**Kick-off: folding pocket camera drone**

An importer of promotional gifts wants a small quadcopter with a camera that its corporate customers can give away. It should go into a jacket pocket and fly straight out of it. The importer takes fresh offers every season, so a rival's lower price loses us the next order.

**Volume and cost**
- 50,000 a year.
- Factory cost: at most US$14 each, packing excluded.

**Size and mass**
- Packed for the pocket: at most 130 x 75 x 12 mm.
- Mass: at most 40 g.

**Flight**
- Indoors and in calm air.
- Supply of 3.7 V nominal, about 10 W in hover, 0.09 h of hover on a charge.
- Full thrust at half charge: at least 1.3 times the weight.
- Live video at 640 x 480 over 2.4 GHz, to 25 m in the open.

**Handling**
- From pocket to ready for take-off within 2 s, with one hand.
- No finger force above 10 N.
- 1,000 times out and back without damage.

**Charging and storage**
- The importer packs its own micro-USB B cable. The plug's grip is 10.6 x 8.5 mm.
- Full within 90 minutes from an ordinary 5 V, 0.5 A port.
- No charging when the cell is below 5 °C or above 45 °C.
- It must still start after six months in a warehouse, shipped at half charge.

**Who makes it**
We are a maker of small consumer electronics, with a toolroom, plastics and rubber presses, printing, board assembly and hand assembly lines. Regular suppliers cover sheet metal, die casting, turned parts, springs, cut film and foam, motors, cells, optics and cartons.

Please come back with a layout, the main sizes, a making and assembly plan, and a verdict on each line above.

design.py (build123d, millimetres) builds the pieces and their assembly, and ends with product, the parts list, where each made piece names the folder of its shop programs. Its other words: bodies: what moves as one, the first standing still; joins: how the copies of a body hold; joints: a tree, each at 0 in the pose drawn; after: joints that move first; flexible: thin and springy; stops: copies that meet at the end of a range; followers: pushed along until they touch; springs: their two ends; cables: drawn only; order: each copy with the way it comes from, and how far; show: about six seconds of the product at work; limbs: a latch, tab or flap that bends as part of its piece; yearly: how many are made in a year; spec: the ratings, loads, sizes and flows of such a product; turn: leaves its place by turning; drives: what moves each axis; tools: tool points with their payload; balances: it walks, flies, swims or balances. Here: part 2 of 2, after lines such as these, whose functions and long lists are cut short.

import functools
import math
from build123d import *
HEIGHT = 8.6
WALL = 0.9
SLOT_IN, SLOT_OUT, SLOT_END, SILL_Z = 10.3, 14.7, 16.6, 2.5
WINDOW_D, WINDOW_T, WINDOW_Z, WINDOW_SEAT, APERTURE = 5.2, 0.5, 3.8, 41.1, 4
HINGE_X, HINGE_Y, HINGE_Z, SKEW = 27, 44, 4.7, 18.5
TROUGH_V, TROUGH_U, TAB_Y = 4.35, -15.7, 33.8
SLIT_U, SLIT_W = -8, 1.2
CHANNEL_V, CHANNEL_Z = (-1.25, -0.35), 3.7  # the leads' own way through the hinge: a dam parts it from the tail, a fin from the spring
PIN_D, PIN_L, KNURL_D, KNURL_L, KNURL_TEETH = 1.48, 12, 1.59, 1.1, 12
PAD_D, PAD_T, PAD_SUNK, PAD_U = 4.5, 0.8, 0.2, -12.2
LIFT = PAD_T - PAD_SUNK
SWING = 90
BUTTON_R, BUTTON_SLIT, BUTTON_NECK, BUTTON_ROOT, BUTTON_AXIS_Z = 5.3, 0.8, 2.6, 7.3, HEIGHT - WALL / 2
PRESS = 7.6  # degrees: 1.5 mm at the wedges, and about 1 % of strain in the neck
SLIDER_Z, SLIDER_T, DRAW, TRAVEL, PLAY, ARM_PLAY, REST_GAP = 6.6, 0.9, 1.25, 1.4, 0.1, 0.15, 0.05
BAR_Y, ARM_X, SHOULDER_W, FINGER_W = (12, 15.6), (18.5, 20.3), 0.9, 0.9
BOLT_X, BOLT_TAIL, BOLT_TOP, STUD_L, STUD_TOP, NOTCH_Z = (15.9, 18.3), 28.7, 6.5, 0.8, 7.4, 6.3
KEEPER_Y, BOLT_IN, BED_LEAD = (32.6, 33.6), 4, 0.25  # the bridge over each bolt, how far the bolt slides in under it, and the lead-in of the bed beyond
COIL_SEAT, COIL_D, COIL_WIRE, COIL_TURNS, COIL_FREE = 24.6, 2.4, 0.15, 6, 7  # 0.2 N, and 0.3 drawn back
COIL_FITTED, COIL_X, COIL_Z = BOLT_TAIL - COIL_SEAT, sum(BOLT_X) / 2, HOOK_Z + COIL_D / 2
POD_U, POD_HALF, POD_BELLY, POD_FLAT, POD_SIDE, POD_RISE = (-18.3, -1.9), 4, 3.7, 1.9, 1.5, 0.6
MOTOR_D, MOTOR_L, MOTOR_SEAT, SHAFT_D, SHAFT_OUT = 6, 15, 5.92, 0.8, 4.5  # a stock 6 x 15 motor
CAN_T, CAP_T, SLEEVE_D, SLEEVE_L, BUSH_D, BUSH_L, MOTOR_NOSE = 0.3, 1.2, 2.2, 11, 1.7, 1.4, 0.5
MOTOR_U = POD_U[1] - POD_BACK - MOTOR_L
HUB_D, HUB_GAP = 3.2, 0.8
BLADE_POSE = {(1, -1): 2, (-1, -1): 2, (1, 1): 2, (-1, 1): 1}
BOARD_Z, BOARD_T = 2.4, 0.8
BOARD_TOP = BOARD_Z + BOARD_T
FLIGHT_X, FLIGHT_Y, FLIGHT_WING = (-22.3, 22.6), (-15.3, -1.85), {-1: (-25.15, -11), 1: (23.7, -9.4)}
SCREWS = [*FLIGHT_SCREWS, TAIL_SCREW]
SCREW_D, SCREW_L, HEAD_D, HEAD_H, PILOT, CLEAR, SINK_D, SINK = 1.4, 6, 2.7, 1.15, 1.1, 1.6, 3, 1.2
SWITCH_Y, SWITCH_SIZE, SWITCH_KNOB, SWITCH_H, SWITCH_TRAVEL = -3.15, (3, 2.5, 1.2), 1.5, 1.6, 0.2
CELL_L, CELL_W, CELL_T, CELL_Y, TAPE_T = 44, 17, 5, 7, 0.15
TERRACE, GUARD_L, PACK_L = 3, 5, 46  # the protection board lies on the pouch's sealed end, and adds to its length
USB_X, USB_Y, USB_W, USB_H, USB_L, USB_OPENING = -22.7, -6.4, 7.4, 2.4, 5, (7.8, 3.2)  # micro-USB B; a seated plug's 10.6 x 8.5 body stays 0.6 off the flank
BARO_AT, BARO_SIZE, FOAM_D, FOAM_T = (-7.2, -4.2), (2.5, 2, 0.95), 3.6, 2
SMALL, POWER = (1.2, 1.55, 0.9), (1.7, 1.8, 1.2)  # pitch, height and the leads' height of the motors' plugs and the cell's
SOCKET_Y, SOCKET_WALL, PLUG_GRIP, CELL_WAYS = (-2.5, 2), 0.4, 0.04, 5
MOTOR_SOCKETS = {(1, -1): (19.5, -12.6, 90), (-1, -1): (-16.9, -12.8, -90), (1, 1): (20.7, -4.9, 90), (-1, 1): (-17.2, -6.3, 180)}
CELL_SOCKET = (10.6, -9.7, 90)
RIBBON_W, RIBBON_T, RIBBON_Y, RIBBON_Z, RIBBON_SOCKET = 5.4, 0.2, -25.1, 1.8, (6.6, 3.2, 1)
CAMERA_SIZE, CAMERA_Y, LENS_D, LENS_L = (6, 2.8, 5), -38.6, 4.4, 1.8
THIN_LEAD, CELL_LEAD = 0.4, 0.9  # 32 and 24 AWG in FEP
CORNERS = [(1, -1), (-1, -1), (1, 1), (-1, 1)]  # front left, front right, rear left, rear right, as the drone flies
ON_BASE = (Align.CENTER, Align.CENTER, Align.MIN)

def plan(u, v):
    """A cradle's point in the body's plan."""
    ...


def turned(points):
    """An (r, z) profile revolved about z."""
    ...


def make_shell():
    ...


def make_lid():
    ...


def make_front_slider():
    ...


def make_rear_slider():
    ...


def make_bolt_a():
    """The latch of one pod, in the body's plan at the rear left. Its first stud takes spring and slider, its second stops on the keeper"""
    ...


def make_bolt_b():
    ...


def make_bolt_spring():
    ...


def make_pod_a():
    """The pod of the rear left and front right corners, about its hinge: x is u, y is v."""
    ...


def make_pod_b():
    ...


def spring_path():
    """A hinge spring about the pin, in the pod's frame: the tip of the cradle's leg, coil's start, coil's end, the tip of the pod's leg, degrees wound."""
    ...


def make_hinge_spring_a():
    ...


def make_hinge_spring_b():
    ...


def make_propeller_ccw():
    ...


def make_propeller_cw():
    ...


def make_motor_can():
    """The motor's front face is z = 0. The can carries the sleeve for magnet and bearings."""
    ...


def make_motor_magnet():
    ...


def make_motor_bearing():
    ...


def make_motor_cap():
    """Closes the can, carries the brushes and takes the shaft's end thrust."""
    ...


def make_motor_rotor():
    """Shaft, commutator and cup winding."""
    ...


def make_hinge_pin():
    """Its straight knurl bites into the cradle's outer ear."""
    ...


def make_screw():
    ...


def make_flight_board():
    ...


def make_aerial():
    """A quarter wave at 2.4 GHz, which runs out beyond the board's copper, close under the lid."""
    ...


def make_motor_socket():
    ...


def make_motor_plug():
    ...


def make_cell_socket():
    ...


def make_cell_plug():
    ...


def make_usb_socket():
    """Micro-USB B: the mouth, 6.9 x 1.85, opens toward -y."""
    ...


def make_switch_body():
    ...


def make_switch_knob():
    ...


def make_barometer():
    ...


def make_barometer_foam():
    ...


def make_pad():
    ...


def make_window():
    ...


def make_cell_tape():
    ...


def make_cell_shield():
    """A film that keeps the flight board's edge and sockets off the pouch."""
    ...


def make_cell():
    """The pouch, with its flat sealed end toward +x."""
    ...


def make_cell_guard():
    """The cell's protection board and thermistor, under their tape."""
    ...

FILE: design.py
def make_camera():
    """The lens looks toward -y from the sensor housing's front face."""
    with BuildPart() as camera:
        Box(*CAMERA_SIZE, align=(Align.CENTER, Align.MIN, Align.CENTER))
        add(Rot(90, 0, 0) * turned([(0, 0), (LENS_D / 2, 0), (LENS_D / 2, LENS_L, 0.3), (1.4, LENS_L), (0.6, LENS_L - 0.5), (0, LENS_L - 0.4)]))
    return camera.part


def make_ribbon():
    with BuildPart() as ribbon:
        Box(RIBBON_W, RIBBON_Y + 0.5 - CAMERA_Y - CAMERA_SIZE[1], RIBBON_T, align=(Align.CENTER, Align.MIN, Align.CENTER))
    return ribbon.part


def make_ribbon_socket():
    """For a 17-way ribbon of 0.3 mm pitch, which enters from -y."""
    with BuildPart() as body:
        Box(*RIBBON_SOCKET, align=ON_BASE)
        with Locations((0, 0.5, BOARD_Z - RIBBON_Z)):
            Box(RIBBON_W + 0.05, RIBBON_SOCKET[1], RIBBON_T, align=(Align.CENTER, Align.MAX, Align.CENTER), mode=Mode.SUBTRACT)
    return body.part


def at_hinge(corner):
    sx, sy = corner
    return Location((sx * HINGE_X, sy * HINGE_Y, LIFT + HINGE_Z), (0, 0, sx * sy * SKEW + 90 * (1 - sx)))


def at_motor(corner):
    return at_hinge(corner) * Location((MOTOR_U, 0, POD_RISE), (0, -90, 0))


def on_board(x, y, turn=0):
    return Location((x, y, LIFT + BOARD_TOP), (0, 0, turn))


def in_cradle(corner, u, v, z):
    x, y = plan(u, v)
    return [corner[0] * x, corner[1] * y, LIFT + z]


def outward(corner, u, v, z=0):
    """A direction in a cradle's terms."""
    return list(Vector(in_cradle(corner, u, v, z)) - Vector(in_cradle(corner, 0, 0, 0)))


def at_way(place, ways, series, k):
    """Where lead k leaves the plug at this place, and its direction."""
    pitch, _, height = series
    mouth = on_board(*place) * Location((pitch * (k - (ways - 1) / 2), SOCKET_Y[0], height), (90, 0, 0))
    return ["frame", list(mouth.position), list(mouth.z_axis.direction)]


def motor_lead(corner, k):
    """From a motor's cap, in a slack loop down the hinge's channel, through the slit and along the beam's floor to its plug."""
    sx, sy = corner
    pod, v, low, gap = NAMES[corner] + " pod", CHANNEL_V[0] + 0.15 + k * 0.45, WALL + 0.25, 0.5 * k
    cradle = lambda owner, at, way: [owner, in_cradle(corner, *at), outward(corner, *way)]
    frame = lambda x, y, z, dx, dy, dz=0: ["frame", [sx * x, y, LIFT + z], [sx * dx, dy, dz]]
    beam_x, lane_x, slit_u, high = ARM_X[1] + 2.1 - gap, PACK_L / 2 + 0.85 - gap, SLIT_U + 0.28 - 0.56 * k, BOARD_TOP + SMALL[2]
    way = [cradle(pod, (MOTOR_U + MOTOR_L, v, HINGE_Z + POD_RISE), (1, 0, 0)), cradle(pod, (-1.2, v, HINGE_Z - 0.8), (0, 0, -1)),
           cradle("frame", (-1.2, v, low + 1.3), (0, 0, -1)), cradle("frame", (-2.5, v, low), (-1, 0, 0)), cradle("frame", (SLIT_U + 2, v, low), (-1, 0, 0)),
           cradle("frame", (slit_u, -3, low), (0, -1, 0)), cradle("frame", (slit_u, -TROUGH_V - WALL, low), (0, -1, 0)),
           frame(beam_x, sy * BOLT_TAIL, low, 0, -sy), frame(beam_x, sy * (SLOT_END + 5), low, 0, -sy)]
    if sy < 0:
        way += [frame(lane_x, FLIGHT_Y[0], high - 0.2, 0, 1, 0.2)]
    else:
        way += [frame(lane_x, BAR_Y[1] + 1, low, 0, -1), frame(lane_x, BAR_Y[0], low, 0, -1), frame(lane_x + 1, CELL_Y - 2, high - 1, 0, -1, 0.5)]
        if sx > 0:
            way += [frame(lane_x + 1, MOTOR_SOCKETS[corner][1] + 2.4, high, 0, -1)]
        else:  # one above the other, between the charging socket and the cell
            z, y = high + 0.6 * k, FLIGHT_Y[1] - 0.3
            way += [frame(lane_x + 1, y + 1.7, z, 0, -1), frame(PACK_L / 2 - 0.2, y, z, -1, 0), frame(-MOTOR_SOCKETS[corner][0] + 2.4, y, z, -1, 0)]
    owner, at, heading = at_way(MOTOR_SOCKETS[corner], 2, SMALL, 1 - k if corner in HAND_B else k)
    return way + [[owner, at, [-c for c in heading]]]


def cell_lead(k):
    """From the cell's plug, over the motors' plugs, into the protection board."""
    start = at_way(CELL_SOCKET, CELL_WAYS, POWER, k)
    x, y, z = PACK_L / 2 - 0.6 - k * (CELL_LEAD + 0.05), start[1][1], LIFT + WALL + TAPE_T + CELL_T - 0.7
    bend = 4.2
    return [start, ["frame", [x - bend + 1.2, y + 0.2, z], [1, 0.3, 0]], ["frame", [x, y + bend, z], [0, 1, 0]], ["frame", [x, CELL_Y - CELL_W / 2 + 0.5, z], [0, 1, 0]]]


NAMES = dict(zip(CORNERS, ("front left", "front right", "rear left", "rear right")))
HAND_A, HAND_B = [c for c in CORNERS if c[0] == c[1]], [c for c in CORNERS if c[0] != c[1]]

if __name__ == "__main__":
    body = Pos(0, 0, LIFT)
    pod_a, pod_b, spring_a, spring_b = make_pod_a(), make_pod_b(), make_hinge_spring_a(), make_hinge_spring_b()
    propeller_ccw, propeller_cw = make_propeller_ccw(), make_propeller_cw()
    can, magnet, bearing, cap, rotor = make_motor_can(), make_motor_magnet(), make_motor_bearing(), make_motor_cap(), make_motor_rotor()
    pin, screw, pad = make_hinge_pin(), make_screw(), make_pad()
    bolt_a, bolt_b, bolt_spring = make_bolt_a(), make_bolt_b(), make_bolt_spring()
    motor_socket, motor_plug = make_motor_socket(), make_motor_plug()
    on_shaft = lambda c: at_motor(c) * Location((0, 0, HUB_GAP), (0, 0, c[0] * c[1] * BLADE_POSE[c]))
    cell_place = Pos(0, CELL_Y, LIFT + WALL + TAPE_T)
    assembly = Compound(children=[
        body * make_shell(),  # Shell-1
        body * make_lid(),  # Lid-1
        *[at_hinge(c) * pod_a for c in HAND_A],  # Pod A
        *[at_hinge(c) * pod_b for c in HAND_B],  # Pod B
        *[on_shaft(c) * propeller_ccw for c in HAND_A],  # Propeller CCW
        *[on_shaft(c) * propeller_cw for c in HAND_B],  # Propeller CW
        *[at_hinge(c) * spring_a for c in HAND_A],  # Hinge spring A
        *[at_hinge(c) * spring_b for c in HAND_B],  # Hinge spring B
        *[at_hinge(c) * Location((0, c[0] * c[1] * PIN_L / 2, 0), (90 * c[0] * c[1], 0, 0)) * pin for c in CORNERS],  # Hinge pin
        *[at_motor(c) * can for c in CORNERS],  # Motor can
        *[at_motor(c) * magnet for c in CORNERS],  # Motor magnet
        *[at_motor(c) * Pos(0, 0, z) * bearing for c in CORNERS for z in (MOTOR_NOSE - BUSH_L, -SLEEVE_L)],  # Motor bearing
        *[at_motor(c) * cap for c in CORNERS],  # Motor cap
        *[at_motor(c) * rotor for c in CORNERS],  # Motor rotor
        body * make_front_slider(),  # Front slider-1
        body * make_rear_slider(),  # Rear slider-1
        *[body * Rot(0, 0, 90 * (1 - c[0])) * bolt_a for c in HAND_A],  # Bolt A
        *[body * Rot(0, 0, 90 * (1 - c[0])) * bolt_b for c in HAND_B],  # Bolt B
        *[Location((sx * COIL_X, sy * COIL_SEAT, LIFT + COIL_Z), (-90 * sy, 0, 0)) * bolt_spring for sx, sy in CORNERS],  # Bolt spring
        Pos(0, 0, LIFT + BOARD_Z) * make_flight_board(),  # Flight board-1
        body * make_aerial(),  # Aerial-1
        *[on_board(*MOTOR_SOCKETS[c]) * motor_socket for c in CORNERS],  # Motor socket
        *[on_board(*MOTOR_SOCKETS[c]) * motor_plug for c in CORNERS],  # Motor plug
        on_board(*CELL_SOCKET) * make_cell_socket(),  # Cell socket-1
        on_board(*CELL_SOCKET) * make_cell_plug(),  # Cell plug-1
        on_board(USB_X, USB_Y, -90) * make_usb_socket(),  # USB socket-1
        on_board(0, SWITCH_Y) * make_switch_body(),  # Switch body-1
        on_board(0, SWITCH_Y) * make_switch_knob(),  # Switch knob-1
        on_board(*BARO_AT) * make_barometer(),  # Barometer-1
        on_board(*BARO_AT) * Pos(0, 0, BARO_SIZE[2]) * make_barometer_foam(),  # Barometer foam-1
        Location((0, RIBBON_Y, LIFT + BOARD_Z), (0, 180, 0)) * make_ribbon_socket(),  # Ribbon socket-1
        Pos(0, CAMERA_Y, LIFT + WINDOW_Z) * make_camera(),  # Camera-1
        Pos(0, CAMERA_Y + CAMERA_SIZE[1], LIFT + RIBBON_Z) * make_ribbon(),  # Ribbon-1
        Location((0, -WINDOW_SEAT, LIFT + WINDOW_Z), (90, 0, 0)) * make_window(),  # Window-1
        Pos(0, CELL_Y, LIFT + WALL) * make_cell_tape(),  # Cell tape-1
        cell_place * make_cell(),  # Cell-1
        cell_place * make_cell_guard(),  # Cell guard-1
        cell_place * Location((0, -CELL_W / 2, CELL_T / 2), (90, 0, 0)) * make_cell_shield(),  # Cell shield-1
        *[Location((x, y, LIFT + SINK), (180, 0, 0)) * screw for x, y in SCREWS],  # Screw
        *[Pos(*in_cradle(c, PAD_U, 0, -LIFT)) * pad for c in CORNERS],  # Pad
    ])


def moulded(folder, material="ABS", finish="white plastic"):
    return {"folder": folder, "material": material, "finish": finish}


def bought(name, material, finish, grams, **more):
    return {"bought": name, "material": material, "finish": finish, "grams": grams, **more}


def handed(corner, a, b):
    return f"{a}-{HAND_A.index(corner) + 1}" if corner in HAND_A else f"{b}-{HAND_B.index(corner) + 1}"


def copy(corner, piece):
    return f"{piece}-{CORNERS.index(corner) + 1}"


def stator(corner):
    n = CORNERS.index(corner) + 1
    return [f"Motor can-{n}", f"Motor magnet-{n}", f"Motor bearing-{2 * n - 1}", f"Motor bearing-{2 * n}", f"Motor cap-{n}"]


def put(copies, way=(0, 0, 1), travel=15):
    return {"put": copies, "from": list(way), "travel": travel}


MOTOR = "coreless motor 6 x 15, shaft 0.8, 3.7 V, 1.1 A, 17000 rpm a volt, 1.1 ohm, with 32 AWG leads"
CELL = "lithium polymer pouch cell 501744, 3.7 V, 280 mAh, 25 C, 46 long with its protection board and 10k thermistor"
CAMERA = "camera module 640 x 480 with JPEG encoder, 3 to 3.6 V, with 17-way ribbon"
SWITCH = "tactile switch 3 x 2.5 x 1.6, surface mount, 1.5 N"
POD = {c: handed(c, "Pod A", "Pod B") for c in CORNERS}
PROPELLER = {c: handed(c, "Propeller CCW", "Propeller CW") for c in CORNERS}
SPRING = {c: handed(c, "Hinge spring A", "Hinge spring B") for c in CORNERS}
BOLT = {c: handed(c, "Bolt A", "Bolt B") for c in CORNERS}
SHAFT_WAY = {c: list(at_motor(c).z_axis.direction) for c in CORNERS}
ENDS = {-1: "front", 1: "rear"}
SPRING_FOOT, _, _, SPRING_TIP, _ = spring_path()
PODS_AT = lambda angle: {NAMES[c] + " hinge": angle for c in CORNERS}
ROTORS_AT = lambda turns: {NAMES[c] + " spin": 360 * turns * c[0] * c[1] for c in CORNERS}

product = {
    "name": "Hornet foldable pocket quadcopter",
    "yearly": 50000,
    "balances": True,
    "pieces": {
        "Shell": moulded("shell"),
        "Lid": moulded("lid"),
        "Pod A": moulded("pod_a"),
        "Pod B": moulded("pod_b"),
        "Propeller CCW": moulded("propeller_ccw", "PP"),
        "Propeller CW": moulded("propeller_cw", "PP"),
        "Front slider": moulded("front_slider", "acetal (POM)", "black plastic"),
        "Rear slider": moulded("rear_slider", "acetal (POM)", "black plastic"),
        "Bolt A": moulded("bolt_a", "acetal (POM)", "black plastic"),
        "Bolt B": moulded("bolt_b", "acetal (POM)", "black plastic"),
        "Hinge spring A": {"folder": "hinge_spring_a", "material": "stainless spring steel 301", "finish": "stainless steel", "flexible": True},
        "Hinge spring B": {"folder": "hinge_spring_b", "material": "stainless spring steel 301", "finish": "stainless steel", "flexible": True},
        "Bolt spring": {"folder": "bolt_spring", "material": "spring steel", "finish": "steel"},
        "Flight board": {"folder": "flight_board", "material": "FR4", "finish": "black plastic"},
        "Aerial": {"folder": "aerial", "material": "copper", "finish": "copper"},
        "Window": {"folder": "window", "material": "PC", "finish": "grey plastic"},
        "Pad": {"folder": "pad", "material": "rubber", "finish": "light grey rubber"},
        "Cell tape": {"folder": "cell_tape", "material": "foam", "finish": "white foam"},
        "Cell shield": {"folder": "cell_shield", "material": "PET", "finish": "black plastic"},
        "Barometer foam": {"folder": "barometer_foam", "material": "foam", "finish": "black foam"},
        "Hinge pin": bought("knurled pin 1.5 x 12, straight knurl at one end", "stainless steel 303", "blackened steel", 0.16),
        "Screw": {"bought": "TAPPING 1.4x6"},
        "Motor can": bought(MOTOR, "steel, nickel plated", "nickel", 0.7),
        "Motor magnet": bought(MOTOR, "NdFeB", "nickel", 0.6),
        "Motor bearing": bought(MOTOR, "sintered bronze", "bronze", 0.02),
        "Motor cap": bought(MOTOR, "PA6 with brushes", "black plastic", 0.06),
        "Motor rotor": bought(MOTOR, "copper winding on a steel shaft", "copper", 0.35),
        "Cell": bought(CELL, "foil pouch, lithium polymer", "silver foil", 7),
        "Cell guard": bought(CELL, "circuit board under polyimide tape", "yellow tape", 0.5),
        "Camera": bought(CAMERA, "PC", "black plastic", 0.3),
        "Ribbon": bought(CAMERA, "polyimide", "orange plastic", 0.03),
        "Ribbon socket": bought("ribbon socket FH26, 17 ways, 0.3 mm pitch", "LCP", "beige plastic", 0.04),
        "Motor socket": bought("socket Pico-EZmate 78171, 2 ways, 2.5 A", "LCP", "black plastic", 0.03),
        "Motor plug": bought("plug Pico-EZmate 78172, 2 ways, 2.5 A", "PBT", "white plastic", 0.02),
        "Cell socket": bought("socket DF65, 5 ways of 4 A: two a pole, 8 A, and the thermistor", "LCP", "black plastic", 0.1),
        "Cell plug": bought("plug DF65, 5 ways of 4 A: two a pole, 8 A, and the thermistor", "LCP", "black plastic", 0.1),
        "USB socket": bought("micro-USB B socket, surface mount, 5 V", "stainless steel", "steel", 0.2),
        "Switch body": bought(SWITCH, "LCP", "steel", 0.02),
        "Switch knob": bought(SWITCH, "PA6", "black plastic", 0.003),
        "Barometer": bought("pressure sensor BMP280", "steel", "steel", 0.01),
    },
    "bodies": {
        "frame": ["Shell-1"],
        **{NAMES[c] + " pod": [POD[c], *stator(c)] for c in CORNERS},
        **{NAMES[c] + " rotor": [copy(c, "Motor rotor"), PROPELLER[c]] for c in CORNERS},
        "front slider": ["Front slider-1"],
        "rear slider": ["Rear slider-1"],
        **{NAMES[c] + " bolt": [BOLT[c]] for c in CORNERS},
        "switch knob": ["Switch knob-1"],
    },
    "joins": [
        ["Lid-1", "Shell-1", "snap"],
        *[[copy(c, "Hinge pin"), "Shell-1", "press"] for c in CORNERS],
        *[[copy(c, "Motor can"), POD[c], "press"] for c in CORNERS],  # a split sleeve springs onto the can, and a barb snaps over its rim
        *[[copy(c, "Motor can"), POD[c], "glue"] for c in CORNERS],  # a drop through the slot keeps the can when a propeller is pulled off
        *[[PROPELLER[c], copy(c, "Motor rotor"), "press"] for c in CORNERS],
        *[[copy(c, "Pad"), "Shell-1", "glue"] for c in CORNERS],
        *[[part, "Flight board-1", "solder"] for part in (*[copy(c, "Motor socket") for c in CORNERS], "Cell socket-1", "USB socket-1", "Switch body-1", "Barometer-1", "Ribbon socket-1", "Aerial-1")],
        # the plugs are held by their friction locks and lift out again
        *[[copy(c, "Motor plug"), copy(c, "Motor socket"), "press"] for c in CORNERS],
        ["Cell plug-1", "Cell socket-1", "press"],
        ["Barometer foam-1", "Barometer-1", "glue"],  # only a ring round the port is stuck
        ["Camera-1", "Shell-1", "glue"],
        ["Window-1", "Shell-1", "glue"],
        ["Cell tape-1", "Shell-1", "glue"],
        ["Cell-1", "Cell tape-1", "glue"],
        ["Cell shield-1", "Cell-1", "glue"],
    ],
    "limbs": [{"name": "button", "of": "Lid-1", "box": [[-BUTTON_R - 0.05, -BUTTON_R - 0.05, BOARD_TOP], [BUTTON_R + 0.05, BUTTON_ROOT, HEIGHT + 0.1]],
               "at": [0, BUTTON_ROOT, BUTTON_AXIS_Z], "axis": [1, 0, 0], "range": [0, PRESS]}],
    "joints": [
        # only opening needs the button: a pod that is folded by hand pushes back its own bolt, and no other
        *[{"name": NAMES[c] + " hinge", "type": "hinge", "on": "frame", "moves": NAMES[c] + " pod", "at": list(at_hinge(c).position), "axis": list(at_hinge(c).y_axis.direction),
           "range": [0, SWING], "after": {"button": PRESS}} for c in CORNERS],
        *[{"name": NAMES[c] + " spin", "type": "hinge", "on": NAMES[c] + " pod", "moves": NAMES[c] + " rotor", "at": list(at_motor(c).position), "axis": SHAFT_WAY[c],
           "after": {NAMES[c] + " hinge": SWING}} for c in CORNERS],
        *[{"name": name + " catch", "type": "slide", "on": "frame", "moves": name + " slider", "at": [0, end * BAR_Y[0], LIFT + SLIDER_Z], "axis": [0, -end, 0], "range": [0, TRAVEL]} for end, name in ENDS.items()],
        *[{"name": NAMES[c] + " latch", "type": "slide", "on": "frame", "moves": NAMES[c] + " bolt", "at": [c[0] * COIL_X, c[1] * KEEPER_Y[0], LIFT + COIL_Z], "axis": [0, -c[1], 0], "range": [0, DRAW]} for c in CORNERS],
        {"name": "switch", "type": "slide", "on": "frame", "moves": "switch knob", "at": [0, SWITCH_Y, LIFT + BOARD_TOP + SWITCH_H], "axis": [0, 0, -1], "range": [0, SWITCH_TRAVEL]},
    ],
    "followers": [
        {"joint": "front catch", "between": ["Front slider-1", "button"], "toward": -1},
        {"joint": "rear catch", "between": ["Rear slider-1", "button"], "toward": -1},
        *[{"joint": NAMES[c] + " latch", "between": [BOLT[c], ENDS[c[1]].capitalize() + " slider-1", POD[c]], "toward": -1} for c in CORNERS],
        {"joint": "switch", "between": ["Switch knob-1", "button"], "toward": -1},
    ],
    "stops": [{"joint": NAMES[c] + " hinge", "at": SWING, "between": [POD[c], "Shell-1"]} for c in CORNERS],
    "springs": [
        *[{"copy": SPRING[c], "from": ["frame", in_cradle(c, SPRING_FOOT.X, SPRING_FOOT.Y, HINGE_Z + SPRING_FOOT.Z)],
           "to": [NAMES[c] + " pod", in_cradle(c, SPRING_TIP.X, SPRING_TIP.Y, HINGE_Z + SPRING_TIP.Z)]} for c in CORNERS],
        *[{"copy": copy(c, "Bolt spring"), "from": ["frame", [c[0] * COIL_X, c[1] * COIL_SEAT, LIFT + COIL_Z]],
           "to": [NAMES[c] + " bolt", [c[0] * COIL_X, c[1] * BOLT_TAIL, LIFT + COIL_Z]]} for c in CORNERS],
    ],
    # A motor gives 0.56 mN m an ampere, less 0.06 A of friction: rated at 1.1 A, and peak at the 1.5 A to which its shunt and the controller hold it.
    # At half charge (3.8 V behind 0.12 ohm) full power is 1.1 A and 31,900 rpm: 15 g a rotor, or 1.5 times the weight with 12 % lost on the cradles.
    "drives": [{"joint": NAMES[c] + " spin", "by": [copy(c, "Motor can"), copy(c, "Motor rotor")], "rated": 0.00058, "peak": 0.0008, "speed": 370000, "brake": False} for c in CORNERS],
    "tools": [{"on": "Camera-1", "at": [0, CAMERA_Y - LENS_L, LIFT + WINDOW_Z], "payload_kg": 0}],
    # Rails: VBAT, 3.7 V from the cell, 2.7 A in hover, 4.7 A at full power and 6.5 A at most, by four leads to J2 (8 A; the cell gives 7 A).
    #   VBUS, 5 V 0.3 A from the USB socket J1, feeds the charger U5. It reads the cell's thermistor by J2's middle lead, and charges from 5 to 45 C.
    #   3.2 V, 0.2 A and 0.45 A in bursts, from the 2 A step-down converter U4: controller U1, motion sensor U2, barometer U3, radio U6, status lamp,
    #   and the camera on its ribbon at J7. The controller eases the throttle to keep VBAT over 3.15 V, which first happens with a fifth of the charge left,
    #   so the rail stays over 3.05 V. The board's 0.7 W spread through its planes, and warm it by about 40 K in still air.
    # Motors, 1.5 A at most: front left Q1 and J3, front right Q2 and J4, rear left Q3 and J5, rear right Q4 and J6, each by two leads.
    # The button's switch SW1 starts U4, and the controller then holds it on. At the next press, in flight too, it drops all four gates and lets go:
    #   the rail is then dead, and the cell loses about 10 uA. There are no brakes or encoders.
    #   It keeps the gates off until the pilot's take-off command, and lets go after two minutes if no pilot connects.
    "cables": [
        *[{"d": THIN_LEAD, "finish": (("white", "black") if c in HAND_A else ("blue", "red"))[k] + " plastic", "through": motor_lead(c, k)} for c in CORNERS for k in range(2)],
        *[{"d": THIN_LEAD if colour == "white" else CELL_LEAD, "finish": colour + " plastic", "through": cell_lead(k)} for k, colour in enumerate(("red", "red", "white", "black", "black"))],
    ],
    "order": [
        {"put": ["Shell-1"]},
        # The hinge spring stands slack in its saddle, its free leg up. The pod is stood on the end wall and rocked upright onto that leg, which winds it by 65 degrees, and is swung down for the rest.
        # One gripper holds the pod down while the other presses the pin and slides the bolt in under its keeper; from then on the corner stays latched by itself.
        *[step for c in CORNERS for step in (
            put([SPRING[c]]),
            {"group": NAMES[c] + " drive", "steps": [{"put": [POD[c]]}, put([*stator(c), copy(c, "Motor rotor")], SHAFT_WAY[c], 22), put([PROPELLER[c]], SHAFT_WAY[c], 6)]},
            {**put([f"@{NAMES[c]} drive"]), "turn": {"at": list(at_hinge(c).position), "axis": list(at_hinge(c).y_axis.direction), "angle": SWING}},
            put([copy(c, "Hinge pin")], outward(c, 0, 1), 14),
            {"put": [BOLT[c]], "path": [[0, -c[1] * BOLT_IN, 0], [0, 0, 8]]},
            put([copy(c, "Bolt spring")]))],
        put(["Window-1"], (0, -1, 0), 1.5),
        {"group": "controller", "steps": [
            {"put": ["Flight board-1"]},
            put(["Ribbon socket-1"], (0, 0, -1)),
            put([*[copy(c, "Motor socket") for c in CORNERS], "Cell socket-1", "USB socket-1", "Barometer-1", "Aerial-1"]),
            put(["Switch body-1", "Switch knob-1"]),
            put(["Barometer foam-1"]),
            put(["Camera-1", "Ribbon-1"], (0, -1, 0), 5)]},
        put(["@controller"]),
        put([copy(c, "Motor plug") for c in CORNERS]),
        put(["Cell tape-1"]),
        {"group": "battery", "steps": [{"put": ["Cell-1", "Cell guard-1"]}, put(["Cell shield-1"], (0, -1, 0), 3)]},
        put(["@battery"]),
        put(["Cell plug-1"]),
        put(["Front slider-1"]),  # both sliders lie unloaded in their notches
        put(["Rear slider-1"]),
        put(["Lid-1"]),
        put([f"Screw-{n + 1}" for n in range(len(SCREWS))], (0, 0, -1), 8),
        put([copy(c, "Pad") for c in CORNERS], (0, 0, -1), 3),
    ],
    "show": [
        {"move": {"button": PRESS}, "seconds": 0.5},
        {"move": PODS_AT(SWING), "seconds": 0.8},
        {"move": {"button": 0}, "light": True, "seconds": 0.4},
        {"move": ROTORS_AT(1), "seconds": 0.8},
        {"move": ROTORS_AT(10), "seconds": 2.2, "steady": True},
        {"move": {"button": PRESS}, "seconds": 0.3},  # switches it off
        {"move": {"button": 0}, "light": False, "seconds": 0.2},
        *[{"move": {NAMES[c] + " hinge": 0}, "seconds": 0.4} for c in CORNERS],  # the pods are clicked shut one by one
    ],
    "spec": {
        "grams": 36,
        "size": [None, 63, 10],
        "volts": 3.7,
        "watts": 10,
        "run_hours": 0.09,
    },
}
